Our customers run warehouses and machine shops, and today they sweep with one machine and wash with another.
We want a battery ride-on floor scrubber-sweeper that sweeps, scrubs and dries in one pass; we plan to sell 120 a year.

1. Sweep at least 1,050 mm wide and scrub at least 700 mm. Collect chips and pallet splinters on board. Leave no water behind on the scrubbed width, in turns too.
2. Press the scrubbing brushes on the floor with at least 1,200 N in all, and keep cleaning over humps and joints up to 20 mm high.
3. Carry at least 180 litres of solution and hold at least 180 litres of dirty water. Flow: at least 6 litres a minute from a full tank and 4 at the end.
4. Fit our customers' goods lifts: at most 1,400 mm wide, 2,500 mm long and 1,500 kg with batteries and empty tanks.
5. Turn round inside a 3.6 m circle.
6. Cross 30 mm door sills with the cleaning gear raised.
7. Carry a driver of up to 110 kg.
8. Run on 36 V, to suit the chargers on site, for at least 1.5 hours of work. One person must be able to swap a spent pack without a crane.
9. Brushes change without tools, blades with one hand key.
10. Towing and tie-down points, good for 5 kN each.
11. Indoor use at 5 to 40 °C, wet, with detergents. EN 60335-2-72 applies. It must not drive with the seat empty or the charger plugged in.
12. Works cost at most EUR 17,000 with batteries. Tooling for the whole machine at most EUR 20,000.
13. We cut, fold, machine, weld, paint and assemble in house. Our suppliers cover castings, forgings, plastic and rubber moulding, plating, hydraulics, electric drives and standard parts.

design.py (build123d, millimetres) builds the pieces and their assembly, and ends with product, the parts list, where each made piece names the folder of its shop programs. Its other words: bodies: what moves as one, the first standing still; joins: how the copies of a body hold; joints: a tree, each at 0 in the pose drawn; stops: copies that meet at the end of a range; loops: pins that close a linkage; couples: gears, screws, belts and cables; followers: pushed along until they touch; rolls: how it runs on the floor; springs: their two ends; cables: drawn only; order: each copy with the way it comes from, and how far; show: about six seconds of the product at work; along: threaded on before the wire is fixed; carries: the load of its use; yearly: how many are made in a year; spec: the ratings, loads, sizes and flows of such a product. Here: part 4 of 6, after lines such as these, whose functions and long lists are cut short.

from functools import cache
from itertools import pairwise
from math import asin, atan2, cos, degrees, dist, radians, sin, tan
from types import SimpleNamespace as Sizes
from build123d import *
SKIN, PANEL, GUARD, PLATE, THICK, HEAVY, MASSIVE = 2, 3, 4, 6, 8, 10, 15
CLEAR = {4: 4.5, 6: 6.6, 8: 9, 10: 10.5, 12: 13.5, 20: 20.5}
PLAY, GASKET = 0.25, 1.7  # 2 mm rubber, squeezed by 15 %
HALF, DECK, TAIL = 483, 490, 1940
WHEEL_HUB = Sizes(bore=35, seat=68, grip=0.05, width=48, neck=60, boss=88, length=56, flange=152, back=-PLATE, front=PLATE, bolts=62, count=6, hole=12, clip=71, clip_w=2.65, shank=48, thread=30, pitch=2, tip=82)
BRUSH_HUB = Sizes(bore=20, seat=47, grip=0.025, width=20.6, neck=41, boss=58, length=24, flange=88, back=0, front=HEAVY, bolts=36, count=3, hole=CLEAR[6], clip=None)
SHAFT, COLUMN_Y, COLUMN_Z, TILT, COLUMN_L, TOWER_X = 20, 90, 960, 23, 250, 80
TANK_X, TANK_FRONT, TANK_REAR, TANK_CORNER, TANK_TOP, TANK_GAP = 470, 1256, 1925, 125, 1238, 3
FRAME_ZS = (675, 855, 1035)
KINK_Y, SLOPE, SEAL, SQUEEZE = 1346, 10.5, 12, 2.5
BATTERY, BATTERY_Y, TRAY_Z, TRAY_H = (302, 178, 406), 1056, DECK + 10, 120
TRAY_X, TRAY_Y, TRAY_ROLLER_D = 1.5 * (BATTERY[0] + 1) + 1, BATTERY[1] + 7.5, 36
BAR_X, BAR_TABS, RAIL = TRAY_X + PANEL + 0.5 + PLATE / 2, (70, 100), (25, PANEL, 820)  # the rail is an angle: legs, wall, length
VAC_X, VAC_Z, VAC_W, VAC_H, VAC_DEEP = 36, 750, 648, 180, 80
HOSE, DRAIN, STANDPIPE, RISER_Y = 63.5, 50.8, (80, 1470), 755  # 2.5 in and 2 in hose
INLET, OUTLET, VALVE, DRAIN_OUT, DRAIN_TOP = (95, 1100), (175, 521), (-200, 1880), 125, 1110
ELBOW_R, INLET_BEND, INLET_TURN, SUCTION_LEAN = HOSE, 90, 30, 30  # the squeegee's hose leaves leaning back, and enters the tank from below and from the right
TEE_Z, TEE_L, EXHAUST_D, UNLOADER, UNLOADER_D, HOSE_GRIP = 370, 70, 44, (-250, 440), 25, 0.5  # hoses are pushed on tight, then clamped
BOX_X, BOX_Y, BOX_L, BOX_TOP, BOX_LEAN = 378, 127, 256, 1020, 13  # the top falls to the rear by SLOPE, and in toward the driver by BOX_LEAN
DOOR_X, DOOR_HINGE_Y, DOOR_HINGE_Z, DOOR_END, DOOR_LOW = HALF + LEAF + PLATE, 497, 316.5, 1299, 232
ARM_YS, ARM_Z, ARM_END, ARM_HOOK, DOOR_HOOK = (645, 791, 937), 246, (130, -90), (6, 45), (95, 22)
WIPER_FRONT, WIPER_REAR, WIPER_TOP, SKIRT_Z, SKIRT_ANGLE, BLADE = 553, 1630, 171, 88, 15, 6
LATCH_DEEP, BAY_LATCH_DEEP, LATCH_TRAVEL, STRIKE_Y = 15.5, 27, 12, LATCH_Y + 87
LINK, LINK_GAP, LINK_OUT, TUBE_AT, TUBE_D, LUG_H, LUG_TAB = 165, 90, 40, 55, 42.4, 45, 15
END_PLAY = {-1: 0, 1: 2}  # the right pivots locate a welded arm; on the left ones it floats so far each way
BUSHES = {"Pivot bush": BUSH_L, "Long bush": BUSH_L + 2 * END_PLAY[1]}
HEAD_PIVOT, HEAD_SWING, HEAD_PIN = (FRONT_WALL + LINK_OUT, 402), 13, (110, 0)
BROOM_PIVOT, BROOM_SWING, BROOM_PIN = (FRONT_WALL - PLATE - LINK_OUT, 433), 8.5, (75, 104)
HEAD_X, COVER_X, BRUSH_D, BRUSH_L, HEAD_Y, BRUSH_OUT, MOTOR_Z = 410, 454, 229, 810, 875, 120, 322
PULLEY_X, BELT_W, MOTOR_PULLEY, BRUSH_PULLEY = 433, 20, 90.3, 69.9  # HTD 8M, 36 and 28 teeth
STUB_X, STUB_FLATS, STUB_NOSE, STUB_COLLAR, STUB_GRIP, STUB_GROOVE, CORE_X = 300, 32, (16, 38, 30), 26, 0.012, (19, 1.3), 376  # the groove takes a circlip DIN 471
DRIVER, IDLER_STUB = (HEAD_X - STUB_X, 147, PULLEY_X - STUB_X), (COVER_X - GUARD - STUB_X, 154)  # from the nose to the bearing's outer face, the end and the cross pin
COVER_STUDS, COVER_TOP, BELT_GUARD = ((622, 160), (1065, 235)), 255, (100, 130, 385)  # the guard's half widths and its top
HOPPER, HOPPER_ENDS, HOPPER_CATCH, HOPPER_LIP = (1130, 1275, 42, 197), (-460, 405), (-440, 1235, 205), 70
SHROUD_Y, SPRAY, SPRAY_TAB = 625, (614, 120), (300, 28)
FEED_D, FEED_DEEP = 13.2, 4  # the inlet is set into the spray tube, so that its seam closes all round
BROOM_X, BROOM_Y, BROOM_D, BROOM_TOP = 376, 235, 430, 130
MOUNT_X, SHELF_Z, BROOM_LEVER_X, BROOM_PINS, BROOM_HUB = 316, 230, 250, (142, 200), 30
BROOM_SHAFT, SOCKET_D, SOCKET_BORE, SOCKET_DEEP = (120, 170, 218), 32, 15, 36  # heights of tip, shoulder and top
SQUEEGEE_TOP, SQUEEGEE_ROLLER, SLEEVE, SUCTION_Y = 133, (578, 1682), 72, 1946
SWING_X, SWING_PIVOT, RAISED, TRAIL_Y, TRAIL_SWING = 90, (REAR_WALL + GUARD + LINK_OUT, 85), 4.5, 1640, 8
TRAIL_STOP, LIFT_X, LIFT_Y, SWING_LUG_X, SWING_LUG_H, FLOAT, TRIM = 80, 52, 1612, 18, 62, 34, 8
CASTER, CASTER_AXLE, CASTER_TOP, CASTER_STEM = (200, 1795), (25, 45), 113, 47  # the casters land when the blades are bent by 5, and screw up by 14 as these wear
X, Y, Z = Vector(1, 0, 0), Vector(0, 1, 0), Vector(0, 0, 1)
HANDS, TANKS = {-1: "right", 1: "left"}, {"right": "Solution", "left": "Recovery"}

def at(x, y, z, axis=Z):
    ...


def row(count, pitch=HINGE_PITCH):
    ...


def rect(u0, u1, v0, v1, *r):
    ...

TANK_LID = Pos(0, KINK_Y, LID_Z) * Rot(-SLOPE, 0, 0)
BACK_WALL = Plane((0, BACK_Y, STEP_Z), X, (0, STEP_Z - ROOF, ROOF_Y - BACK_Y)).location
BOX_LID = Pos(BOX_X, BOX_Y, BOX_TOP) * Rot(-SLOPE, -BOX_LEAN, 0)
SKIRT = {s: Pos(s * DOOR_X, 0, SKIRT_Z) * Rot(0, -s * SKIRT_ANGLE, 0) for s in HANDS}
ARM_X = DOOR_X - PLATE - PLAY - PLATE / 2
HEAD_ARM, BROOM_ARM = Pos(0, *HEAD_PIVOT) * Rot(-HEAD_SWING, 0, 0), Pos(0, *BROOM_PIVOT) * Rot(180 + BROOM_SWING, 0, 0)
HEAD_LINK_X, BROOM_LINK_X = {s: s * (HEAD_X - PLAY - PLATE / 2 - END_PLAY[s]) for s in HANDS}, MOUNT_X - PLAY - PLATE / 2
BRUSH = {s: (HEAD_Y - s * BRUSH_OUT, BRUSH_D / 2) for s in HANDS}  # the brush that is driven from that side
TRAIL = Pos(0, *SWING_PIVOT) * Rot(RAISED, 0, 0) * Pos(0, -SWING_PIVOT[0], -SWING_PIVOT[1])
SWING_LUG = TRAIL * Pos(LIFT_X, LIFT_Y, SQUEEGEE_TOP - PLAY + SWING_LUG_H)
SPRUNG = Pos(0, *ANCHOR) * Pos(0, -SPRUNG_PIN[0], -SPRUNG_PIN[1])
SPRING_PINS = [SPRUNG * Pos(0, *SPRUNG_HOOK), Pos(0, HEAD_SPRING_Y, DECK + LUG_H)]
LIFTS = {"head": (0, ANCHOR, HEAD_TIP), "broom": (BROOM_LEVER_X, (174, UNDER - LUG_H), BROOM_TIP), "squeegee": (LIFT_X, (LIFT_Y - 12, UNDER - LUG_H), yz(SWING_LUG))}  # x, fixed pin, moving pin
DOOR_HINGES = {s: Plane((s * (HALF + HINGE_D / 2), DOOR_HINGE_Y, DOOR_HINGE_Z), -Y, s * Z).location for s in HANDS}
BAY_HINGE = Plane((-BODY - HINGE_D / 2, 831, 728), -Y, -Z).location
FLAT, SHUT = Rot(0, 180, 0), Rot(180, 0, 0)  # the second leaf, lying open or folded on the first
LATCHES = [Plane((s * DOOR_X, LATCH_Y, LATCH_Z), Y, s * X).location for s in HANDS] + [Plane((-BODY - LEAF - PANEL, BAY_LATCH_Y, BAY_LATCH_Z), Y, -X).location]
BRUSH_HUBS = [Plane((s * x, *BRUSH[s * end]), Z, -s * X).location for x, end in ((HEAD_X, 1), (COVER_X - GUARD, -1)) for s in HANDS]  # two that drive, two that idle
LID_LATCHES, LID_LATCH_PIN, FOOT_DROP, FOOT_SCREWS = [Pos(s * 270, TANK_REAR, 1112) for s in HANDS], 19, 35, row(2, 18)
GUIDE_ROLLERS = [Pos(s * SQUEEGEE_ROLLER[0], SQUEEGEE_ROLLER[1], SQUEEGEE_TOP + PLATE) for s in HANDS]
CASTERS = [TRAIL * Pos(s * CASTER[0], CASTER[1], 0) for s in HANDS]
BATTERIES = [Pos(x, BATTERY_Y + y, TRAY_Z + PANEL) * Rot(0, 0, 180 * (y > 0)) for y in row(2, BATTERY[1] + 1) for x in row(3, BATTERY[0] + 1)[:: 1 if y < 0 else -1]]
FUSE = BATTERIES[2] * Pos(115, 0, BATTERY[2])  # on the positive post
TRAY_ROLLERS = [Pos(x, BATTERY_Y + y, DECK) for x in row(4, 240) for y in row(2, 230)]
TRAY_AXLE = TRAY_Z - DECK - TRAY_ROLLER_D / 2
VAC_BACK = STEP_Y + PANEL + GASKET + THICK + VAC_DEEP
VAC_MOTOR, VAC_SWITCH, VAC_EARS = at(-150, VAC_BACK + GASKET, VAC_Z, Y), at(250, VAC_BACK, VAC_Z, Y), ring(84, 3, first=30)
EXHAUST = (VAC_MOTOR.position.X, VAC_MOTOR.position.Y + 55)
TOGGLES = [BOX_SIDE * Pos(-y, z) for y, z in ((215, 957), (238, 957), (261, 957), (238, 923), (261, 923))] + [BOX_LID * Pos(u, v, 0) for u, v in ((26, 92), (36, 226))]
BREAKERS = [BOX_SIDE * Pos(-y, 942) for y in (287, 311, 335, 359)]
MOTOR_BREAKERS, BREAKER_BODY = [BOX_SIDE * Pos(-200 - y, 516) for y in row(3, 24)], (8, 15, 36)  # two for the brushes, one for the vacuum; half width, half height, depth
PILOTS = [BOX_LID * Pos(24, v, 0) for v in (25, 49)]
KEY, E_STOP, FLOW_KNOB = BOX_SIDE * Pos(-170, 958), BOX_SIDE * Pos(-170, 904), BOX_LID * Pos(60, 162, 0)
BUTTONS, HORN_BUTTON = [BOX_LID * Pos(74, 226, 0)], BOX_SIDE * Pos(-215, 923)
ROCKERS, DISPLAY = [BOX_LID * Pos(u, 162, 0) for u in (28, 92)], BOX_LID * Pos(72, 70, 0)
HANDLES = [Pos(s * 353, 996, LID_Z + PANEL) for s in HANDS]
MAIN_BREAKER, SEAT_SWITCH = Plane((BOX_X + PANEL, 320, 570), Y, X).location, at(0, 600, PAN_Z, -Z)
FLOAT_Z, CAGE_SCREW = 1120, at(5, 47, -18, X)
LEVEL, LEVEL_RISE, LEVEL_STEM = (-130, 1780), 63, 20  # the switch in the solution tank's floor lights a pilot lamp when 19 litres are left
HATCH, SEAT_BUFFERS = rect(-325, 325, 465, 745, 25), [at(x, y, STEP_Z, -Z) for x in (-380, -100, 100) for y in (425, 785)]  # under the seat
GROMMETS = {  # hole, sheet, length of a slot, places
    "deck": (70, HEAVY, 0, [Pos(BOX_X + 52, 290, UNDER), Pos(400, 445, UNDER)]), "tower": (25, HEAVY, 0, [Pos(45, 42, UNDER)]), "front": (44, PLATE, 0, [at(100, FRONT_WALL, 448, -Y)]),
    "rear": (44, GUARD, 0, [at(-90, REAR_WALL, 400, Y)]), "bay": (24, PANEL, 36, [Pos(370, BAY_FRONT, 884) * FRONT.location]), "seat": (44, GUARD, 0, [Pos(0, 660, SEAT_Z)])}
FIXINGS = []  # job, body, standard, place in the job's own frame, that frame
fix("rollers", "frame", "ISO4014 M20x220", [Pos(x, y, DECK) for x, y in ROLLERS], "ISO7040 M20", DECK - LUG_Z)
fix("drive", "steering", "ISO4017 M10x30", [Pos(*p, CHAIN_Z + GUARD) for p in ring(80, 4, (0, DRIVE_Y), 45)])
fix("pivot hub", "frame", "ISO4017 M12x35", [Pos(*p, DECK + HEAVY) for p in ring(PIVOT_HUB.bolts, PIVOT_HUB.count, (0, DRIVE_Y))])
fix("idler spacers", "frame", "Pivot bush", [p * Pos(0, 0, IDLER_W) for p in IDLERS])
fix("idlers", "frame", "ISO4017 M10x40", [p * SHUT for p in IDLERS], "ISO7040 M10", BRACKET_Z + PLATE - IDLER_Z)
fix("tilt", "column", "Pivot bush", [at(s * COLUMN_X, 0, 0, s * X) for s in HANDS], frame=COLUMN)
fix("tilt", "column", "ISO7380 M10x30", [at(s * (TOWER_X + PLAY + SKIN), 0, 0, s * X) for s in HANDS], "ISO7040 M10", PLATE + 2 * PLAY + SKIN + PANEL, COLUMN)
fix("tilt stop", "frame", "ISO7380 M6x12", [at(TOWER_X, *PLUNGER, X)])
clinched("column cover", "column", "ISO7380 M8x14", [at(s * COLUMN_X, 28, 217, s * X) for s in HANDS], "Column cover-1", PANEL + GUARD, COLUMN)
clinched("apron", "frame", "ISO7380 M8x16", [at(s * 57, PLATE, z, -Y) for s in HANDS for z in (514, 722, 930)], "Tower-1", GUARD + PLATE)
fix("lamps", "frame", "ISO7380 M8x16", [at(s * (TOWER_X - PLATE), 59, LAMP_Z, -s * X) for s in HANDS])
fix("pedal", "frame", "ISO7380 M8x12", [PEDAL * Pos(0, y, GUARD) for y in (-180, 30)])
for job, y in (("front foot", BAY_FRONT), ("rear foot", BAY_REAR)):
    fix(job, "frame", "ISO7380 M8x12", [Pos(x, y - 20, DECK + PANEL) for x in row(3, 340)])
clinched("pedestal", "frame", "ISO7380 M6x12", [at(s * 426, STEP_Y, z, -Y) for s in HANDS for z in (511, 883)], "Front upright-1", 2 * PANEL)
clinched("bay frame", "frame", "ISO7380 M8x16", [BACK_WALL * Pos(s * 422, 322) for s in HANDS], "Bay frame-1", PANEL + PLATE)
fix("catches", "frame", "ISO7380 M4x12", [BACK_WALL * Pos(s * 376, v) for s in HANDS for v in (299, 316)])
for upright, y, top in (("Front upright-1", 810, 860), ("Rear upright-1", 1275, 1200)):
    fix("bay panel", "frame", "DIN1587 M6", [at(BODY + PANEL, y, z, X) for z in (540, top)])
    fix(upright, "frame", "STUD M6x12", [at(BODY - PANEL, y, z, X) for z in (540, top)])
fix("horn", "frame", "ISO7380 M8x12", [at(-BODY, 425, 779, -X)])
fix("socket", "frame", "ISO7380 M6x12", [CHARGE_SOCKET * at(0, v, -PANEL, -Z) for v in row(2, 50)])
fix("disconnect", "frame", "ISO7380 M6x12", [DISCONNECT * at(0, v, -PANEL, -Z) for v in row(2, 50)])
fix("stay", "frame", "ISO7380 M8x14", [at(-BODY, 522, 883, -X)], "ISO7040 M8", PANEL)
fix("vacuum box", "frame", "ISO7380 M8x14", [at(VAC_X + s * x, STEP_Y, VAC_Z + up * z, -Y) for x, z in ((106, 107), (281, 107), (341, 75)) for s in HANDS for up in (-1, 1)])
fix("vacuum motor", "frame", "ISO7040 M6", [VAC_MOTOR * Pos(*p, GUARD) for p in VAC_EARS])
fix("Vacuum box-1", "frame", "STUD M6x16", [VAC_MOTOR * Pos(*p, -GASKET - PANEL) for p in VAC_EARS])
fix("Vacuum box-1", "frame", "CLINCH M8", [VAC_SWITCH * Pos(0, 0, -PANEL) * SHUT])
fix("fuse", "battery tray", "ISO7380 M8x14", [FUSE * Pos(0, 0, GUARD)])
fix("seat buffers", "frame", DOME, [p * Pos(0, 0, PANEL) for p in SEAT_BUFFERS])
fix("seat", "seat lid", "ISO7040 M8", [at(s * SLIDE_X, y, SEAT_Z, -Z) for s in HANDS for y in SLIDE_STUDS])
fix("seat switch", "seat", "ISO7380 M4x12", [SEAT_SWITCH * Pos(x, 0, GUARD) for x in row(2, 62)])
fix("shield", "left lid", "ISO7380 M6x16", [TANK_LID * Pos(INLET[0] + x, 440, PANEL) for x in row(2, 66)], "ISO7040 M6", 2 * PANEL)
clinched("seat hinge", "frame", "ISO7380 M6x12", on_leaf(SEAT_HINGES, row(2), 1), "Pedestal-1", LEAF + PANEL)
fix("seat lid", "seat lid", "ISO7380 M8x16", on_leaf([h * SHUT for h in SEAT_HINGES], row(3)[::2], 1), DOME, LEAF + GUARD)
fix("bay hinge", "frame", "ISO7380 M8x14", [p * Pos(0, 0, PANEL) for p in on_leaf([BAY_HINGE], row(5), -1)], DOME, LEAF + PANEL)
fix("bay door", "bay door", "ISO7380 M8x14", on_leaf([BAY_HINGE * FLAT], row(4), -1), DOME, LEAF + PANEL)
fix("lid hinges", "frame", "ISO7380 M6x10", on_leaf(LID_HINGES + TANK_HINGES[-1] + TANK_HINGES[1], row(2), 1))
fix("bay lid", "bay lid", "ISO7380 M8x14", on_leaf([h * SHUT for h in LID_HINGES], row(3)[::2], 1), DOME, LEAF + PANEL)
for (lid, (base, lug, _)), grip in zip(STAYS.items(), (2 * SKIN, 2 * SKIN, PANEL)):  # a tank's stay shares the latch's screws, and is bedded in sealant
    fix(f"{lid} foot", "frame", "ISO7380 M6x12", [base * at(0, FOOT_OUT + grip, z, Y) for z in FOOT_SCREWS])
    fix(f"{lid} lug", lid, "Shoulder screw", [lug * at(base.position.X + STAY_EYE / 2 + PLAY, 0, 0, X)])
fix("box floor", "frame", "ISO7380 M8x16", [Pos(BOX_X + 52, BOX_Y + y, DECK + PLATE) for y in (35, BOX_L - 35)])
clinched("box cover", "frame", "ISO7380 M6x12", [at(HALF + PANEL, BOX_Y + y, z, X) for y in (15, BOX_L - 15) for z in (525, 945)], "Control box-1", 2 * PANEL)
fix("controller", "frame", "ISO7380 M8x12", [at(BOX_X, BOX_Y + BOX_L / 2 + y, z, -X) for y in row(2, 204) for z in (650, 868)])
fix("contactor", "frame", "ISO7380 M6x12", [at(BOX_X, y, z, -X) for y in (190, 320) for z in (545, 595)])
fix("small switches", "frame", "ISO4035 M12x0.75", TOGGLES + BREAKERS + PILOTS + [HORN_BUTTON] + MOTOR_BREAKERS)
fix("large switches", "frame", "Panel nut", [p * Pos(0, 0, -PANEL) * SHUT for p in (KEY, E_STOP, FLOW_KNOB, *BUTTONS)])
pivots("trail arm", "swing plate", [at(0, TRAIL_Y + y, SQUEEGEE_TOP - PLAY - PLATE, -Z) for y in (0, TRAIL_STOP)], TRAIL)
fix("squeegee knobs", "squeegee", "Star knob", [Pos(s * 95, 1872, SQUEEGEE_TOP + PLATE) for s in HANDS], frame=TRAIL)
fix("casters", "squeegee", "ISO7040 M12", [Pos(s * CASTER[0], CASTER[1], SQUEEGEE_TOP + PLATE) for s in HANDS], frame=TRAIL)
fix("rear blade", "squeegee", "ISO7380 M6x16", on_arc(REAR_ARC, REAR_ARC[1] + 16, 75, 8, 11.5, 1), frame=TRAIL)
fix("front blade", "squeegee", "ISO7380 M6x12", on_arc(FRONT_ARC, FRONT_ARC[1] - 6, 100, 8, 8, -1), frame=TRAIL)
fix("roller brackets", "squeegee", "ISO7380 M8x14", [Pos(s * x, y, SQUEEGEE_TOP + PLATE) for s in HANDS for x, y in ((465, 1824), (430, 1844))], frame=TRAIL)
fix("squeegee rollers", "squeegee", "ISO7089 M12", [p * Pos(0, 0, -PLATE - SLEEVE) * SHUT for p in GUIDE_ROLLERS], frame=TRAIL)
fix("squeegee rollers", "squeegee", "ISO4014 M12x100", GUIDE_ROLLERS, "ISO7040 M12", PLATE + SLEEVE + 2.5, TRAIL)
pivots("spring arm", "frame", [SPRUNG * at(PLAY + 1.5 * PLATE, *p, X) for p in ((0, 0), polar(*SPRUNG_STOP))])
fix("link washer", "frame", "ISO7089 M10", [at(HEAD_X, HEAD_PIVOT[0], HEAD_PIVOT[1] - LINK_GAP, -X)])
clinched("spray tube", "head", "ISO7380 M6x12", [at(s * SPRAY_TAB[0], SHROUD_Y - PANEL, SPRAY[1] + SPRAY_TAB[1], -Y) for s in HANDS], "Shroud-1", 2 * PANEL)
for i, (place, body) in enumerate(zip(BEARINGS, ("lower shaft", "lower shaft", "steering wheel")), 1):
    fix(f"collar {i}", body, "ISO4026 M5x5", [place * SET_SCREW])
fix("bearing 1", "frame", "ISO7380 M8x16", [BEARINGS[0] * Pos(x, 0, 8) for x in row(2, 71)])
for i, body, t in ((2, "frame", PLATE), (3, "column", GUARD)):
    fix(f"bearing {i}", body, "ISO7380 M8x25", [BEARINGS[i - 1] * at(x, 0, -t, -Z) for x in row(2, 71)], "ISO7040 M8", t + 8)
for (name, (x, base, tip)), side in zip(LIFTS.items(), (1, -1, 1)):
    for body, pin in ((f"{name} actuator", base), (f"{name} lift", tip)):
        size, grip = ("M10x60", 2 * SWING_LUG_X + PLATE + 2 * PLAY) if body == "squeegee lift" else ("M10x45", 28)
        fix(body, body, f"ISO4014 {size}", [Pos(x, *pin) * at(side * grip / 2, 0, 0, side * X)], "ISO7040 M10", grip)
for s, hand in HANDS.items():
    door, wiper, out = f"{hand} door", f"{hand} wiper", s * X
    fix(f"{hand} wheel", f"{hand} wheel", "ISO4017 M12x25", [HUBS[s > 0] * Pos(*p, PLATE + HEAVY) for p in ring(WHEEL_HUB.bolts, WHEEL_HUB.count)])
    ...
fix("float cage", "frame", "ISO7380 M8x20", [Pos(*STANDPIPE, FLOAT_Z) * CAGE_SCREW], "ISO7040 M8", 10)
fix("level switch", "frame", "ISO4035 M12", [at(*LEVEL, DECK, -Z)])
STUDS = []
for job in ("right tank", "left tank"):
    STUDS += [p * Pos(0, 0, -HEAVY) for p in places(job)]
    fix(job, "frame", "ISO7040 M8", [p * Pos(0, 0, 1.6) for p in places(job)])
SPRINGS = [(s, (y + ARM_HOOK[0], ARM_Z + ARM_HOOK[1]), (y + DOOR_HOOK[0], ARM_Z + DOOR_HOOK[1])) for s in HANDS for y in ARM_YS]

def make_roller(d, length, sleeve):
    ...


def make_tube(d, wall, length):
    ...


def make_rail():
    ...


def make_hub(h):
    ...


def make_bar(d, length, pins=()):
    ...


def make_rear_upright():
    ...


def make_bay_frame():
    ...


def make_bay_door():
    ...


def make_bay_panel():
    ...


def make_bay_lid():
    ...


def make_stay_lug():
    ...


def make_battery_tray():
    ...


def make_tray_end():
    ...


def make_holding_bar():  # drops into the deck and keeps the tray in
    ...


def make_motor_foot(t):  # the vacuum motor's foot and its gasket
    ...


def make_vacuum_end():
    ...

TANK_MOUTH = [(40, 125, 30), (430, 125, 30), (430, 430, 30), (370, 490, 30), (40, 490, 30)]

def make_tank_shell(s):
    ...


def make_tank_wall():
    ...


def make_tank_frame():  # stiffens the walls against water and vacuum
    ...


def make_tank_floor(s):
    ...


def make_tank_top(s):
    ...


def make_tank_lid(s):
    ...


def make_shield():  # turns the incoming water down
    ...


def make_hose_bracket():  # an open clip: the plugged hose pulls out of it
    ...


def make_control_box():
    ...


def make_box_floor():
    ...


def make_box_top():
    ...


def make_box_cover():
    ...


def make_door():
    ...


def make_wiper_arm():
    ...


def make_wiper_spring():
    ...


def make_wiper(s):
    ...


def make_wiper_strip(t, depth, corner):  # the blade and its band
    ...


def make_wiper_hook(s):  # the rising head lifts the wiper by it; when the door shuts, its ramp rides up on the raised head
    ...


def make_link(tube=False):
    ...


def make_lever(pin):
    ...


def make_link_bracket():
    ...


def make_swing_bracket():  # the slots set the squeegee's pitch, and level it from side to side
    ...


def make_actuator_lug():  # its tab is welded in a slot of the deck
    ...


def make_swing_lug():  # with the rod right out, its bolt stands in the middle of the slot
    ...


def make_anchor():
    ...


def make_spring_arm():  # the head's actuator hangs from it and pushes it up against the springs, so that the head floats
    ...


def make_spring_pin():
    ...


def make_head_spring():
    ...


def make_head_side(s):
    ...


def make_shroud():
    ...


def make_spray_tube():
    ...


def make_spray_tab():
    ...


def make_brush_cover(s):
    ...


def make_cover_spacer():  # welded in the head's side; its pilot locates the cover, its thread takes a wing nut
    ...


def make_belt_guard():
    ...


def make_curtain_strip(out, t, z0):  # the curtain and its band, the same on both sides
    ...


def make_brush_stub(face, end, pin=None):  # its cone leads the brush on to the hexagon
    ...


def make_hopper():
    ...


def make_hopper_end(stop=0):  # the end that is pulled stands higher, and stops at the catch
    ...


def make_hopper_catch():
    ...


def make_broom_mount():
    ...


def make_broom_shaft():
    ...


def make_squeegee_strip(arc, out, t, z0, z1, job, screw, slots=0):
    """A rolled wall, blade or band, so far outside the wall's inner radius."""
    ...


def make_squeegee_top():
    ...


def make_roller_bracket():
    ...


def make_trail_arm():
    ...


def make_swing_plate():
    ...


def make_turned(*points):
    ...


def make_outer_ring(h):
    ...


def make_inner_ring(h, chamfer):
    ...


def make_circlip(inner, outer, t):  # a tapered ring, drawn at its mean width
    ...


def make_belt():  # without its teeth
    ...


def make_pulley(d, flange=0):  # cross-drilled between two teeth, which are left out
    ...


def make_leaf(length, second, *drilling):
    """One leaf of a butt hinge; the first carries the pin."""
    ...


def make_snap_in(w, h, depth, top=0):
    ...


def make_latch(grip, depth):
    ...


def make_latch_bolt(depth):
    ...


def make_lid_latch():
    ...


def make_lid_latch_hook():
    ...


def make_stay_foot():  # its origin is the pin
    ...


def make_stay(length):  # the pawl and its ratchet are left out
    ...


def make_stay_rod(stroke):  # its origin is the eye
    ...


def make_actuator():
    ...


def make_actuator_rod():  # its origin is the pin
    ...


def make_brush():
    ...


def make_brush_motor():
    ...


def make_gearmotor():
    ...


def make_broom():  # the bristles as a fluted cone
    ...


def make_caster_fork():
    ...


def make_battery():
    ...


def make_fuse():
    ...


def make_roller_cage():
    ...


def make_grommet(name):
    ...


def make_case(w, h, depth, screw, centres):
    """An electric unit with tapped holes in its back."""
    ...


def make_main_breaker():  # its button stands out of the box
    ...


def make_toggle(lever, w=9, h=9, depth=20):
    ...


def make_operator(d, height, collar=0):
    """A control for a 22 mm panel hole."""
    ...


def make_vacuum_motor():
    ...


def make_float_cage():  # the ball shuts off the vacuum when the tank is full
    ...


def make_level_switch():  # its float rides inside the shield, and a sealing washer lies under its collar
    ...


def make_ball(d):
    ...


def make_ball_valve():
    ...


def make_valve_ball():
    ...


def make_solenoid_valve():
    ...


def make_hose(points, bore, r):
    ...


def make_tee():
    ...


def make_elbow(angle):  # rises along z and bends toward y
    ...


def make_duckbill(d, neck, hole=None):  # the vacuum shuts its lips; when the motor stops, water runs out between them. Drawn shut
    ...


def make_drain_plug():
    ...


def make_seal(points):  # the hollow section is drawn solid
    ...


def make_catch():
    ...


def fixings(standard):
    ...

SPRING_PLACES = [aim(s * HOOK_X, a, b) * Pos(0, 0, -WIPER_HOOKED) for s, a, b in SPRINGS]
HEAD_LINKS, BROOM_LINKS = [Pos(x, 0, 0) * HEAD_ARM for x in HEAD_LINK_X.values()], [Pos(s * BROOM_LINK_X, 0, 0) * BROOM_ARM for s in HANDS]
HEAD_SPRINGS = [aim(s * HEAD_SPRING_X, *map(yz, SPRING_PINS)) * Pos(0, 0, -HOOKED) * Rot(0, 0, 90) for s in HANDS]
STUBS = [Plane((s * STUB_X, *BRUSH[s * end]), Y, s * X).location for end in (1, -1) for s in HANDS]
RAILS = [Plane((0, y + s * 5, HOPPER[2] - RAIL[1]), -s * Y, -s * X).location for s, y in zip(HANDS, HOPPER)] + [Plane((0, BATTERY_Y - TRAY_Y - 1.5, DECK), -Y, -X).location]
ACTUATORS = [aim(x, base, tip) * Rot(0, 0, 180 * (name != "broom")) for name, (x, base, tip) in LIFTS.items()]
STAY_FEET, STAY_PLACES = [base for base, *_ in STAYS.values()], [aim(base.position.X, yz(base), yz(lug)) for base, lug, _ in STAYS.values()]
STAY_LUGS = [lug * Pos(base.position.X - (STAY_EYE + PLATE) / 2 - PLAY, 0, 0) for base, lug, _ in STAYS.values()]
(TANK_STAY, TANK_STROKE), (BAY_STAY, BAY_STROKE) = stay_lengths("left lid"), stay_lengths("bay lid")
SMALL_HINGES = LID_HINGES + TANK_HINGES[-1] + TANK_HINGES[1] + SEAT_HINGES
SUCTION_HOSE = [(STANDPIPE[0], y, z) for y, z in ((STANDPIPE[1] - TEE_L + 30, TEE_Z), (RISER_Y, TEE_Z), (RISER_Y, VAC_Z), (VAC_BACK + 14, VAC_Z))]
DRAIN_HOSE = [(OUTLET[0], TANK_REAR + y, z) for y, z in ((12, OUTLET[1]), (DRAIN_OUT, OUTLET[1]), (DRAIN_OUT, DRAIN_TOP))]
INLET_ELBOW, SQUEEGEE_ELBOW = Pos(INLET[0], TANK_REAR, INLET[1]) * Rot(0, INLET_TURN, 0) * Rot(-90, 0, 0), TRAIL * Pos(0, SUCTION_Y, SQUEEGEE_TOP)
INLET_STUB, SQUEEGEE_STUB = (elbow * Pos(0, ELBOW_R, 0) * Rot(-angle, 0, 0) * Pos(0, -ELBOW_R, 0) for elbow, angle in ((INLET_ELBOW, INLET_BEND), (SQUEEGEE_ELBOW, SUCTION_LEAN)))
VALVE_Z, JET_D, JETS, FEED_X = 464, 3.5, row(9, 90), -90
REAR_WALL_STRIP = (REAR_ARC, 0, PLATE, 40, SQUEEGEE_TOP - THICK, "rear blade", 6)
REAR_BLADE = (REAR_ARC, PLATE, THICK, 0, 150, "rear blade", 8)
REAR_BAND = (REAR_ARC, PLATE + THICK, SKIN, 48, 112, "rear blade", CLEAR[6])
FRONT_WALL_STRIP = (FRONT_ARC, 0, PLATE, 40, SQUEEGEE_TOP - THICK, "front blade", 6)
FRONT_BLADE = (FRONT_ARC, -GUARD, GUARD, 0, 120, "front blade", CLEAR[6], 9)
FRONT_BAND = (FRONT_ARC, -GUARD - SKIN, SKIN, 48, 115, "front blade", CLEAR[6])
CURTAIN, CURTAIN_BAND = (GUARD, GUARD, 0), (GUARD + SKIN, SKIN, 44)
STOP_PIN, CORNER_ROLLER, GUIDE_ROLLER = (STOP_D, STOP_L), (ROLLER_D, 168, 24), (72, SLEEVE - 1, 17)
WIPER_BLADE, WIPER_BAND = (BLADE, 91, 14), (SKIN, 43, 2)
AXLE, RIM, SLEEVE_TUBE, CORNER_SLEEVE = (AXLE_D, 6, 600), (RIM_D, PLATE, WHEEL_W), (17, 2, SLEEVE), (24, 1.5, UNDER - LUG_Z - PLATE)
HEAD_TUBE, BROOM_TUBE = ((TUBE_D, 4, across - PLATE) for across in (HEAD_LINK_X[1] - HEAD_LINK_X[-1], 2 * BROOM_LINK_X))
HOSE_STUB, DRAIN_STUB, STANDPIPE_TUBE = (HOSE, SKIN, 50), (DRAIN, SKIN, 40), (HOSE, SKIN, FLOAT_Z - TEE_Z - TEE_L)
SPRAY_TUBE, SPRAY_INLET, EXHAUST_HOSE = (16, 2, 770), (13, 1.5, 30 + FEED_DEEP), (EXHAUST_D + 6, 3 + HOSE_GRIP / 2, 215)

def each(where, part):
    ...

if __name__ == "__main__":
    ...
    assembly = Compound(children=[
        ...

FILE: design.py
        *each([Pos(VAC_X + s * (VAC_W - PANEL) / 2, VAC_BACK - VAC_DEEP, VAC_Z) for s in HANDS], make_vacuum_end()),  # Vacuum box end
        VAC_MOTOR * make_vacuum_motor(),  # Vacuum motor-1
        VAC_MOTOR * Pos(0, 0, -GASKET) * make_motor_foot(SKIN),  # Motor gasket-1
        VAC_SWITCH * make_turned((1.5, -10), (4, -10), (4, 0), (15, 0), (15, 45, 3), (0, 45), (0, 5), (1.5, 5)),  # Vacuum switch-1
        *each([at(STANDPIPE[0], VAC_BACK, VAC_Z, Y), INLET_STUB, SQUEEGEE_STUB], make_tube(*HOSE_STUB)),  # Hose stub
        INLET_ELBOW * make_elbow(INLET_BEND),  # Inlet elbow-1
        SQUEEGEE_ELBOW * make_elbow(SUCTION_LEAN),  # Squeegee elbow-1
        Location() * make_hose(SUCTION_HOSE, HOSE, 100),  # Vacuum hose-1
        *each([at(STANDPIPE[0], STANDPIPE[1] - TEE_L + 8, TEE_Z, Y), at(STANDPIPE[0], VAC_BACK + 24, VAC_Z, Y), Pos(*STANDPIPE, TEE_Z - TEE_L + 9)], make_tube(HOSE + 9.6, 0.8, 12)),  # Hose clamp
        Pos(*STANDPIPE, TEE_Z) * make_tee(),  # Suction tee-1
        Pos(*STANDPIPE, TEE_Z - TEE_L) * make_duckbill(HOSE, 30),  # Duckbill-1
        Pos(*UNLOADER, VAC_Z - VAC_H / 2 - SKIN) * make_duckbill(21, 7, UNLOADER_D),  # Unloader-1
        Pos(*EXHAUST, VAC_Z - 82 - EXHAUST_HOSE[2]) * make_tube(*EXHAUST_HOSE),  # Exhaust hose-1

        Pos(*EXHAUST, VAC_Z - 102) * make_tube(EXHAUST_HOSE[0] + 1.6, 0.8, 12),  # Exhaust clamp-1
        Location() * make_rear_upright(),  # Rear upright-1
        Location() * make_bay_frame(),  # Bay frame-1
        Location() * make_bay_door(),  # Bay door-1
        Location() * make_bay_panel(),  # Bay panel-1
        Location() * make_bay_lid(),  # Bay lid-1
        *each(HANDLES, make_snap_in(20, 56, 20)),  # Lid handle
        *each([BACK_WALL * Pos(s * 376, 0, 0) for s in HANDS], make_catch()),  # Lid catch
        Pos(0, BATTERY_Y, TRAY_Z) * make_battery_tray(),  # Battery tray-1
        *each([Pos(s * (TRAY_X + PANEL / 2), BATTERY_Y, TRAY_Z) for s in HANDS], make_tray_end()),  # Tray end
        *each(TRAY_ROLLERS, make_roller_cage()),  # Roller cage
        *each([place * at(0, -25.8, TRAY_AXLE, Y) for place in TRAY_ROLLERS], make_turned(*rect(5.05, TRAY_ROLLER_D / 2, 0, 51.6))),  # Tray roller
        *each([Pos(s * BAR_X, BATTERY_Y, DECK) for s in HANDS], make_holding_bar()),  # Holding bar
        *each(BATTERIES, make_battery()),  # Battery
        FUSE * make_fuse(),  # Terminal fuse-1
        *each(GROMMETS["deck"][3], make_grommet("deck")),  # Deck grommet
        *each(GROMMETS["tower"][3], make_grommet("tower")),  # Tower grommet
        *each(GROMMETS["front"][3], make_grommet("front")),  # Front grommet
        *each(GROMMETS["rear"][3], make_grommet("rear")),  # Rear grommet
        *each(GROMMETS["bay"][3], make_grommet("bay")),  # Bay grommet
        *each(GROMMETS["seat"][3], make_grommet("seat")),  # Seat grommet
        *each(STUDS, make_turned((0, 0), (5, 0), (5, 1), (4, 1), (4, 22), (0, 22))),  # Weld stud
        Location() * make_tank_shell(-1),  # Solution tank shell-1
        Location() * make_tank_floor(-1),  # Solution tank floor-1
        Location() * make_tank_top(-1),  # Solution tank top-1
        Location() * make_tank_lid(-1),  # Solution lid-1
        Location() * make_tank_shell(1),  # Recovery tank shell-1
        Location() * make_tank_floor(1),  # Recovery tank floor-1
        Location() * make_tank_top(1),  # Recovery tank top-1
        Location() * make_tank_lid(1),  # Recovery lid-1
        *each([Pos(s * (TANK_GAP + SKIN / 2), 0, 0) for s in HANDS], make_tank_wall()),  # Tank wall
        *each([Pos(0, 0, z + PANEL) * FLAT for z in FRAME_ZS] + [Pos(0, 0, z) for z in FRAME_ZS], make_tank_frame()),  # Tank frame
        *each([TANK_LID * Pos(0, 0, SQUEEZE) * FLAT, TANK_LID * Pos(0, 0, -SEAL)], make_seal(TANK_MOUTH)),  # Lid seal
        *each([TANK_LID * Pos(s * 237, 535, 0) for s in HANDS] + SEAT_BUFFERS, make_turned((0, -SEAL), (10, -SEAL), (10, 0), (4, 0), (4, 11), (0, 11))),  # Lid buffer
        TANK_LID * make_shield(),  # Shield-1
        *each(STAY_LUGS[:2], make_stay_lug()),  # Tank stay lug
        STAY_LUGS[2] * make_stay_lug(),  # Bay stay lug-1
        *each(STAY_FEET[:2], make_stay_foot()),  # Tank stay foot
        STAY_FEET[2] * make_stay_foot(),  # Bay stay foot-1
        *each(STAY_PLACES[:2], make_stay(TANK_STAY)),  # Tank stay
        *each([place * Pos(0, 0, TANK_STAY) for place in STAY_PLACES[:2]], make_stay_rod(TANK_STROKE)),  # Tank stay rod
        STAY_PLACES[2] * make_stay(BAY_STAY),  # Bay stay-1
        STAY_PLACES[2] * Pos(0, 0, BAY_STAY) * make_stay_rod(BAY_STROKE),  # Bay stay rod-1
        *each(LID_LATCHES, make_lid_latch()),  # Lid latch
        *each(LID_LATCHES, make_lid_latch_hook()),  # Lid latch hook
        Pos(*STANDPIPE, FLOAT_Z - STANDPIPE_TUBE[2]) * make_tube(*STANDPIPE_TUBE),  # Standpipe-1
        Pos(*STANDPIPE, FLOAT_Z) * make_float_cage(),  # Float cage-1
        Pos(STANDPIPE[0] + 110, STANDPIPE[1], FLOAT_Z - 132) * make_ball(70),  # Float ball-1
        at(OUTLET[0], TANK_REAR, OUTLET[1], Y) * make_tube(*DRAIN_STUB),  # Drain stub-1
        Location() * make_hose(DRAIN_HOSE, DRAIN, 80),  # Drain hose-1
        at(OUTLET[0], TANK_REAR + 20, OUTLET[1], Y) * make_tube(DRAIN + 9.6, 0.8, 12),  # Drain clamp-1
        Pos(DRAIN_HOSE[2]) * make_drain_plug(),  # Drain plug-1
        Pos(OUTLET[0], TANK_REAR, DRAIN_TOP - 70) * make_hose_bracket(),  # Hose bracket-1
        Pos(*VALVE, VALVE_Z - 14) * make_tube(26.4, 3.7, DECK - VALVE_Z + 14),  # Tank nipple-1
        Pos(*LEVEL, DECK + GUARD) * make_level_switch(),  # Level switch-1
        Pos(*VALVE, VALVE_Z) * make_ball_valve(),  # Shutoff valve-1
        Pos(*VALVE, VALVE_Z - 34) * make_valve_ball(),  # Shutoff lever-1
        Pos(*VALVE, VALVE_Z - 54) * make_solenoid_valve(),  # Solenoid valve-1
        *each(DOOR_HINGES.values(), make_leaf(327, False, (CLEAR[6], 6))),  # Long hinge
        *each([h * FLAT for h in DOOR_HINGES.values()], make_leaf(327, True, (CLEAR[8], 6))),  # Long hinge leaf
        BAY_HINGE * make_leaf(280, False, (CLEAR[8], 5)),  # Bay hinge-1
        BAY_HINGE * FLAT * make_leaf(280, True, (CLEAR[8], 4)),  # Bay hinge leaf-1
        *each(SMALL_HINGES, make_leaf(165, False, (CLEAR[6], 2), (15, 3))),  # Lid hinge
        *each([h * SHUT for h in SMALL_HINGES], make_leaf(165, True, (CLEAR[8], 3), (11.5, 2))),  # Lid hinge leaf
        *each(LATCHES[:2], make_latch(PLATE, LATCH_DEEP)),  # Door latch
        *each(LATCHES[:2], make_latch_bolt(LATCH_DEEP)),  # Door latch bolt
        LATCHES[2] * make_latch(PANEL, BAY_LATCH_DEEP),  # Bay latch-1
        LATCHES[2] * make_latch_bolt(BAY_LATCH_DEEP),  # Bay latch bolt-1
        Location() * make_control_box(),  # Control box-1
        Location() * make_box_floor(),  # Box floor-1
        BOX_LID * make_box_top(),  # Box top-1
        Location() * make_box_cover(),  # Box cover-1
        Plane((BOX_X + PANEL, BOX_Y + BOX_L / 2, 759), Y, X).location * make_case(220, 238, 55, 8, [Pos(y, z) for y in row(2, 204) for z in row(2, 218)]),  # Controller-1
        Plane((BOX_X + PANEL, 190, 570), Y, X).location * make_case(60, 70, 70, 6, [Pos(0, z) for z in row(2, 50)]),  # Contactor-1
        MAIN_BREAKER * make_main_breaker(),  # Main breaker-1
        *each(TOGGLES, make_toggle((3.5, 24))),  # Toggle switch
        *each(BREAKERS, make_toggle((5, 13))),  # Breaker
        *each(MOTOR_BREAKERS[:2], make_toggle((5, 13), *BREAKER_BODY)),  # Brush breaker
        MOTOR_BREAKERS[2] * make_toggle((5, 13), *BREAKER_BODY),  # Vacuum breaker-1
        *each(PILOTS, make_toggle((5.5, 12))),  # Pilot lamp
        HORN_BUTTON * make_toggle((5.5, 15)),  # Horn button-1
        KEY * make_operator(20, 8),  # Key switch-1
        E_STOP * make_operator(36, 50, 58),  # Emergency stop-1
        FLOW_KNOB * make_operator(30, 16),  # Flow knob-1
        *each(BUTTONS, make_operator(24, 8)),  # Start button
        *each(ROCKERS, make_snap_in(11, 18, 16, 11)),  # Rocker switch
        DISPLAY * make_snap_in(24, 48, 16),  # Display-1

        *each([Pos(PLATE - 2 * DOOR_X, 0, 0), Pos()], make_door()),  # Side door
        *each([Pos(s * ARM_X, y, ARM_Z) for s in HANDS for y in ARM_YS], make_wiper_arm()),  # Wiper arm
        *each([at(s * x, *p, -s * X) for s, *ends in SPRINGS for x, p in zip((ARM_X + PLATE / 2, DOOR_X), ends)], make_turned((0, 0), (2.5, 0), (2.5, 25), (4.3, 25), (4.3, 26), (2, 28), (0, 28))),  # Spring anchor
        *each(SPRING_PLACES, make_wiper_spring()),  # Wiper spring
        Location() * make_wiper(-1),  # Right wiper-1
        Location() * make_wiper(1),  # Left wiper-1
        *each([SKIRT[s] * Pos(s * BLADE / 2, 0, 0) for s in HANDS], make_wiper_strip(*WIPER_BLADE)),  # Wiper blade
        *each([SKIRT[s] * Pos(s * (BLADE + SKIN / 2), 0, 0) for s in HANDS], make_wiper_strip(*WIPER_BAND)),  # Wiper band
        Location() * make_wiper_hook(-1),  # Right wiper hook-1
        Location() * make_wiper_hook(1),  # Left wiper hook-1
        *each(HEAD_LINKS + BROOM_LINKS, make_link(True)),  # Lifting arm
        *each([Pos(0, 0, -LINK_GAP) * place for place in HEAD_LINKS + BROOM_LINKS], make_link()),  # Link
        HEAD_ARM * at(HEAD_LINK_X[-1] + PLATE / 2, TUBE_AT, 0, X) * make_tube(*HEAD_TUBE),  # Head cross tube-1
        BROOM_ARM * at(-BROOM_TUBE[2] / 2, TUBE_AT, 0, X) * make_tube(*BROOM_TUBE),  # Broom cross tube-1
        HEAD_ARM * make_lever(HEAD_PIN),  # Head lever-1
        Pos(BROOM_LEVER_X, 0, 0) * BROOM_ARM * make_lever(BROOM_PIN),  # Broom lever-1
        *each([Pos(s * (x + PLATE / 2 + out * END_PLAY[s]), *pivot) * Rot(0, 0, 180 * out) for x, pivot, out in ((MOUNT_X, BROOM_PIVOT, 1), (HEAD_X, HEAD_PIVOT, 0)) for s in HANDS], make_link_bracket()),  # Link bracket
        *each([Pos(s * (SWING_X + PLAY + PLATE / 2 + END_PLAY[s]), *SWING_PIVOT) for s in HANDS], make_swing_bracket()),  # Swing bracket
        *each([Pos(x, *base) * SHUT for x, base, _ in (LIFTS["broom"], LIFTS["squeegee"])] + SPRING_PINS[1:], make_actuator_lug()),  # Actuator lug
        *each([SWING_LUG * Pos(s * SWING_LUG_X, 0, 0) for s in HANDS], make_swing_lug()),  # Swing lug
        Location() * make_anchor(),  # Head anchor-1
        SPRUNG * make_spring_arm(),  # Spring arm-1
        *each([pin * at(0, 0, 0, X) for pin in SPRING_PINS], make_spring_pin()),  # Spring pin
        *each(HEAD_SPRINGS, make_head_spring()),  # Head spring
        *each(ACTUATORS, make_actuator()),  # Actuator
        *each([place * Pos(0, 0, dist(base, tip)) for place, (_, base, tip) in zip(ACTUATORS, LIFTS.values())], make_actuator_rod()),  # Actuator rod
        Location() * make_head_side(-1),  # Right head side-1
        Location() * make_head_side(1),  # Left head side-1
        Location() * make_shroud(),  # Shroud-1
        *each(RAILS, make_rail()),  # Rail
        Plane((0, *SPRAY), Y, X).location * make_spray_tube(),  # Spray tube-1
        Pos(FEED_X, SPRAY[0], SPRAY[1] + SPRAY_TUBE[0] / 2 - FEED_DEEP) * make_tube(*SPRAY_INLET),  # Spray inlet-1
        *each([Pos(s * SPRAY_TAB[0], SHROUD_Y, SPRAY[1]) for s in HANDS], make_spray_tab()),  # Spray tab
        *each([at(s * SPRAY_TUBE[2] / 2, *SPRAY, s * X) for s in HANDS], make_turned((0, -14), (5.5, -14), (6.3, -11), (6.3, 0), (8, 0), (8, 8), (0, 8))),  # Spray plug
        Location() * make_brush_cover(-1),  # Right brush cover-1
        Location() * make_brush_cover(1),  # Left brush cover-1
        *each([at(s * HEAD_X, *stud, s * X) for s in HANDS for stud in COVER_STUDS], make_cover_spacer()),  # Cover spacer
        *each([Pos(0, HEAD_Y, 0) * Rot(0, 0, 180 * (s < 0)) for s in HANDS], make_belt_guard()),  # Belt guard
        *each([Pos(0, 0, 72) * FLAT, Pos()], make_curtain_strip(*CURTAIN)),  # Curtain
        *each([Pos(0, 0, 116) * FLAT, Pos()], make_curtain_strip(*CURTAIN_BAND)),  # Curtain band
        *each([Plane((0, *BRUSH[s]), Y, X).location for s in HANDS], make_brush()),  # Brush
        *each(STUBS[:2], make_brush_stub(*DRIVER)),  # Brush driver
        *each(STUBS[2:], make_brush_stub(*IDLER_STUB)),  # Brush idler
        *each(BRUSH_HUBS, make_hub(BRUSH_HUB)),  # Bearing housing
        *each(BRUSH_HUBS, make_outer_ring(BRUSH_HUB)),  # Brush bearing outer ring
        *each(BRUSH_HUBS, make_inner_ring(BRUSH_HUB, 0.5)),  # Brush bearing inner ring
        *each(BRUSH_HUBS, make_circlip(STUB_GROOVE[0], 23.2, 1.2)),  # Shaft circlip
        *each([Plane((s * HEAD_X, HEAD_Y, MOTOR_Z), s * Y, s * X).location for s in HANDS], make_brush_motor()),  # Brush motor
        *each([at(s * (HEAD_X - 30), HEAD_Y, MOTOR_Z, s * X) for s in HANDS], make_bar(SHAFT, 65, (PULLEY_X - HEAD_X + 30,))),  # Brush motor shaft
        *each([Plane((s * PULLEY_X, HEAD_Y, MOTOR_Z), Y, X).location for s in HANDS], make_pulley(MOTOR_PULLEY)),  # Motor pulley
        *each([Plane((s * PULLEY_X, *BRUSH[s]), Y, X).location for s in HANDS], make_pulley(BRUSH_PULLEY, 75)),  # Brush pulley
        *each([Pos(s * PULLEY_X, HEAD_Y, MOTOR_Z) * Rot(0, 0, 180 * (s < 0)) for s in HANDS], make_belt()),  # Belt
        Location() * make_hopper(),  # Hopper-1
        Pos(HOPPER_ENDS[1] + SKIN / 2, 0, 0) * make_hopper_end(),  # Hopper end-1
        Pos(HOPPER_ENDS[0] - SKIN / 2, 0, 0) * make_hopper_end(PLATE),  # Hopper pull-1
        Location() * make_hopper_catch(),  # Hopper catch-1
        *each([Pos(s * BROOM_X, BROOM_Y, 0) * Rot(0, 0, 180 * (s < 0)) for s in HANDS], make_broom_mount()),  # Broom mount
        *each([Pos(s * BROOM_X, BROOM_Y, SHELF_Z + PLATE) for s in HANDS], make_gearmotor()),  # Broom motor
        *each([Pos(s * BROOM_X, BROOM_Y, 186) * Rot(0, 0, 90) for s in HANDS], make_bar(SOCKET_BORE, SHELF_Z + PLATE + 30 - 186, (BROOM_PINS[1] - 186,))),  # Broom motor shaft
        *each([Pos(s * BROOM_X, BROOM_Y, 0) for s in HANDS], make_broom_shaft()),  # Broom shaft
        *each([Pos(s * BROOM_X, BROOM_Y, 0) for s in HANDS], make_broom()),  # Broom
        TRAIL * make_swing_plate(),  # Swing plate-1
        TRAIL * make_trail_arm(),  # Trail arm-1
        TRAIL * make_squeegee_top(),  # Squeegee top-1
        TRAIL * make_squeegee_strip(*REAR_WALL_STRIP),  # Squeegee rear wall-1
        TRAIL * make_squeegee_strip(*REAR_BLADE),  # Rear blade-1
        TRAIL * make_squeegee_strip(*REAR_BAND),  # Rear band-1
        TRAIL * make_squeegee_strip(*FRONT_WALL_STRIP),  # Squeegee front wall-1
        TRAIL * make_squeegee_strip(*FRONT_BLADE),  # Front blade-1
        TRAIL * make_squeegee_strip(*FRONT_BAND),  # Front band-1
        *each([TRAIL * Pos(0, 0, SQUEEGEE_TOP + PLATE / 2) * turn for turn in (FLAT, Pos())], make_roller_bracket()),  # Roller bracket
        *each([TRAIL * place * Pos(0, 0, 0.5 - PLATE - SLEEVE) for place in GUIDE_ROLLERS], make_roller(*GUIDE_ROLLER)),  # Squeegee roller
        *each([TRAIL * place * Pos(0, 0, -PLATE - SLEEVE) for place in GUIDE_ROLLERS], make_tube(*SLEEVE_TUBE)),  # Roller sleeve
        *each([place * Pos(0, 0, CASTER_TOP) for place in CASTERS], make_turned((0, -PLATE), (28, -PLATE), (28, 0), (6, 0), (6, CASTER_STEM), (0, CASTER_STEM))),  # Caster
        *each(CASTERS, make_caster_fork()),  # Caster fork
        *each([place * at(0, *CASTER_AXLE, X) for place in CASTERS], make_turned((5.05, -15.8), (40, -15.8, 8), (40, 15.8, 8), (5.05, 15.8))),  # Caster wheel
        *fixings("CLINCH M6"),  # Clinch nut M6
        *fixings("CLINCH M8"),  # Clinch nut M8
        *fixings("STUD M6x12"),  # Clinch stud M6x12
        *fixings("STUD M6x16"),  # Clinch stud M6x16
        *fixings("DIN1587 M6"),  # Dome nut M6
        *fixings("DIN1587 M8"),  # Dome nut M8
        *fixings("ISO7040 M6"),  # Lock nut M6
        *fixings("ISO7040 M10"),  # Lock nut M10
        *fixings("ISO7040 M12"),  # Lock nut M12
        *fixings("ISO7040 M20"),  # Lock nut M20
        *fixings("ISO7040 M8"),  # Lock nut M8
        *fixings("ISO4014 M10x45"),  # Bolt M10x45
        *fixings("ISO4014 M10x60"),  # Bolt M10x60
        *fixings("ISO4014 M12x100"),  # Bolt M12x100
        *fixings("ISO4014 M20x220"),  # Bolt M20x220
        *fixings("ISO4017 M10x30"),  # Hex screw M10x30
        *fixings("ISO4017 M10x40"),  # Hex screw M10x40
        *fixings("ISO4017 M12x25"),  # Hex screw M12x25
        *fixings("ISO4017 M12x35"),  # Hex screw M12x35
        *fixings("ISO4026 M5x5"),  # Set screw M5x5
        *fixings("ISO7089 M8"),  # Washer M8
        *fixings("ISO7089 M10"),  # Washer M10
        *fixings("ISO7089 M12"),  # Washer M12
        *fixings("ISO4035 M12x0.75"),  # Thin nut M12x0.75
        *fixings("ISO4035 M12"),  # Thin nut M12
        *fixings("DIN315 M8"),  # Wing nut M8
        *fixings("ISO7380 M10x30"),  # Screw M10x30
        *fixings("ISO7380 M10x35"),  # Screw M10x35
        *fixings("ISO7380 M4x12"),  # Screw M4x12
        *fixings("ISO7380 M6x10"),  # Screw M6x10
        *fixings("ISO7380 M6x12"),  # Screw M6x12
        *fixings("ISO7380 M6x16"),  # Screw M6x16
        *fixings("ISO7380 M6x20"),  # Screw M6x20
        *fixings("ISO7380 M6x40"),  # Screw M6x40
        *fixings("ISO7380 M8x12"),  # Screw M8x12
        *fixings("ISO7380 M8x14"),  # Screw M8x14
        *fixings("ISO7380 M8x16"),  # Screw M8x16
        *fixings("ISO7380 M8x18"),  # Screw M8x18
        *fixings("ISO7380 M8x20"),  # Screw M8x20
        *fixings("ISO7380 M8x25"),  # Screw M8x25
        *fixings("Panel nut"),  # Panel nut
        *fixings("Pivot bush"),  # Pivot bush
        *fixings("Long bush"),  # Long bush
        *fixings("Shoulder screw"),  # Shoulder screw
        *fixings("Star knob"),  # Star knob
    ])


def n(piece, *numbers):
    return [f"{piece}-{i}" for i in numbers or [1]]


def title(standard):
    kind, _, size = standard.partition(" ")
    return f"{KINDS[kind]} {size}" if kind in KINDS else standard


KINDS = {"ISO7380": "Screw", "ISO4017": "Hex screw", "ISO4014": "Bolt", "ISO7040": "Lock nut", "DIN1587": "Dome nut", "ISO4035": "Thin nut", "ISO4026": "Set screw", "ISO7089": "Washer",
         "DIN315": "Wing nut", "CLINCH": "Clinch nut", "STUD": "Clinch stud"}

FIXING_NAMES = [f"{title(f[2])}-{sum(g[2] == f[2] for g in FIXINGS[:i + 1])}" for i, f in enumerate(FIXINGS)]
PAINT, DARK, STAINLESS, ALLOY = "light grey paint", "dark grey paint", "stainless steel 304", "alloy steel 42CrMo4"
SEAT = "driver's seat with fold-up armrests, on slides with a sprung latch"


def made(material, finish, *pieces):
    return {name: {"folder": name.lower().replace(" ", "_"), "material": material, "finish": finish} for name in pieces}


def bought(what, finish, material, grams, *pieces, **more):
    """The grams, where the material doesn't give them, are those of the first piece."""
    return {name: {"bought": what, "finish": finish, "material": material, **({"grams": grams} if grams and name == pieces[0] else {}), **more} for name in pieces}


def thread(d, pitch, z0, z1, male=True):
    return {"male": male, "d": d, "pitch": pitch, "from": [0, 0, z0], "to": [0, 0, z1]}


def bolt(d, pitch, length, threaded):
    return bought(f"hexagon bolt ISO 4014 M{d}x{length}", "zinc steel", "steel", d * d * (length + d) / 160, f"Bolt M{d}x{length}", threads=[thread(d, pitch, threaded - length, -length)])


PIECES = {
    **made("structural steel S355", PAINT, "Deck", "Doubler", "Side plate", "Nose", "Tail", "Roller lug", "Shackle lug", "Gusset", "Front guard", "Rear guard", "Axle hanger", "Axle", "Wheel disc", "Rim", "Pivot plate",
           "Stop pin", "Steering bracket", "Tower", "Column", "Column top", "Link bracket", "Actuator lug", "Swing lug", "Head anchor", "Lifting arm", "Link", "Head cross tube", "Broom cross tube", "Head lever", "Broom lever",
           "Broom mount", "Swing plate", "Trail arm", "Apron", "Kingpin", "Index plate", "Spring arm", "Spring pin", "Swing bracket", "Holding bar", "Cover spacer", "Right wiper hook", "Left wiper hook"),
    **made("mild steel S235", PAINT, "Column cover", "Front upright", "Pedestal", "Seat lid", "Rear upright", "Bay frame", "Bay door", "Bay panel", "Bay lid", "Battery tray", "Control box", "Box floor", "Box top",
           "Box cover", "Side door", "Right wiper", "Left wiper", "Wiper arm", "Right head side", "Left head side", "Shroud", "Right brush cover", "Left brush cover", "Hopper catch", "Belt guard", "Rail", "Tray end", "Bay stay lug"),
    **made("structural steel S355", "zinc steel", "Hub", "Pivot hub", "Bearing housing", "Sprocket", "Upper shaft", "Broom shaft", "Corner sleeve"),
    **made("spring steel", "zinc steel", "Head spring"),
    **made(ALLOY, PAINT, "Spindle"), **made(ALLOY, "zinc steel", "Lower shaft"),
    **made(STAINLESS, "stainless steel", "Solution tank shell", "Solution tank floor", "Solution tank top", "Solution lid", "Recovery tank shell", "Recovery tank floor", "Recovery tank top", "Recovery lid", "Tank wall", "Tank frame",
           "Shield", "Standpipe", "Hose stub", "Drain stub", "Hose bracket", "Vacuum flange", "Vacuum box", "Vacuum box end", "Hopper", "Hopper end", "Hopper pull", "Spray tube", "Spray inlet", "Spray tab", "Wiper band", "Curtain band",
           "Squeegee top", "Squeegee rear wall", "Squeegee front wall", "Rear band", "Front band", "Roller bracket", "Roller sleeve", "Wiper spring", "Tank stay lug"),
    **made("stainless steel 303", "stainless steel", "Brush driver", "Brush idler"),
    **made("phosphor bronze", "bronze", *BUSHES),
    **made("TPU", "light grey plastic", "Corner roller", "Squeegee roller"),
    **made("rubber NR", "#9a9a96 plastic", "Wiper blade", "Curtain", "Rear blade", "Front blade"),
    **made("rubber EPDM", "black rubber", "Vacuum gasket", "Motor gasket"),
    **{title(f[2]): {"bought": f[2]} for f in FIXINGS if f[2].split()[0] in KINDS},
    **{title(kind): {"bought": kind, "finish": "stainless steel", "material": STAINLESS}  # A2-70: these stand in the tanks or hold the blades
       for kind in ("ISO7380 M6x12", "ISO7380 M6x16", "ISO7380 M8x20", "ISO7040 M6", "ISO7040 M8")},
    **bought("self-clinching nut M8, hard enough for stainless sheet, knurled and undercut shank", "zinc steel", "steel", 4, "Clinch nut M8", threads=[thread(8, 1.25, 5.5, -1.4, False)]),
    **bought("self-clinching stud M6x16, hardened stainless for stainless sheet, knurled and undercut shank", "stainless steel", "stainless steel 420", 4, "Clinch stud M6x16", threads=[thread(6, 1, PANEL, 16)]),
    **bolt(10, 1.5, 45, 26), **bolt(10, 1.5, 60, 26), **bolt(12, 1.75, 100, 30), **bolt(20, 2.5, 220, 65),
    **bought("star knob M8x14, stainless stud", "black plastic", "PA6", 50, "Star knob", threads=[thread(8, 1.25, 0, -14)]),
    **bought("panel nut M22x1", "black plastic", "PA6", 2, "Panel nut", threads=[thread(22, 1, 0, 5, False)]),
    **bought("weld stud M8x22", "stainless steel", STAINLESS, 9, "Weld stud", threads=[thread(8, 1.25, 2, 22)]),
    **bought("spring pin ISO 8752 6x32", "steel", "spring steel", 5, "Cross pin"),
    **bought("round-head grooved pin ISO 8746 5x25", "stainless steel", STAINLESS, 4, "Spring anchor"),
    **bought("bow shackle 3.25 t, 18 bow", "zinc steel", "steel", 600, "Shackle", threads=[{**thread(20, 2.5, 0, 0, False), "from": 13.5 * X, "to": 33 * X}]),
    **bought("shackle pin M20 with wing head", "zinc steel", "steel", 240, "Shackle pin", threads=[{**thread(20, 2.5, 0, 0), "from": 10 * X, "to": 35 * X}]),
    **bought("sealed double-row taper roller bearing 35x68x48", "steel", "steel", 0, "Hub bearing cup", "Hub bearing cone"),
    **bought("circlip DIN 472 68x2.5", "blackened steel", "spring steel", 18, "Circlip", flexible=True),
    **bought("self-locking nut DIN 985 M30x2", "zinc steel", "steel", 240, "Spindle nut", threads=[thread(30, 2, WHEEL_HUB.width, WHEEL_HUB.width + 30, False)]),
    **bought("sealed double-row taper roller bearing 55x90x60", "steel", "steel", 0, "Pivot bearing cup", "Pivot bearing cone"),
    **bought("circlip DIN 472 90x3", "blackened steel", "spring steel", 0, "Pivot circlip", flexible=True),
    **bought("self-locking shaft nut GUK 10, M50x1.5", "zinc steel", "steel", 0, "Kingpin nut", threads=[thread(50, 1.5, 0, 14, False)]),
    **bought("double-row ball bearing 3204-2RS, 20x47x20.6", "steel", "steel", 0, "Brush bearing outer ring", "Brush bearing inner ring"),
    **bought("circlip DIN 471 20x1.2", "zinc steel", "spring steel", 0, "Shaft circlip", flexible=True),
    **bought("solid mould-on tyre 16x7, vulcanised on the rim", "#8c8c8c plastic", "rubber NR", 14000, "Tyre"),
    **bought("wheel drive 36 V 3000 W with gears, spring brake and 14x5 tyre", "#8c8c8c plastic", "steel", 38000, "Wheel drive", "Drive wheel"),
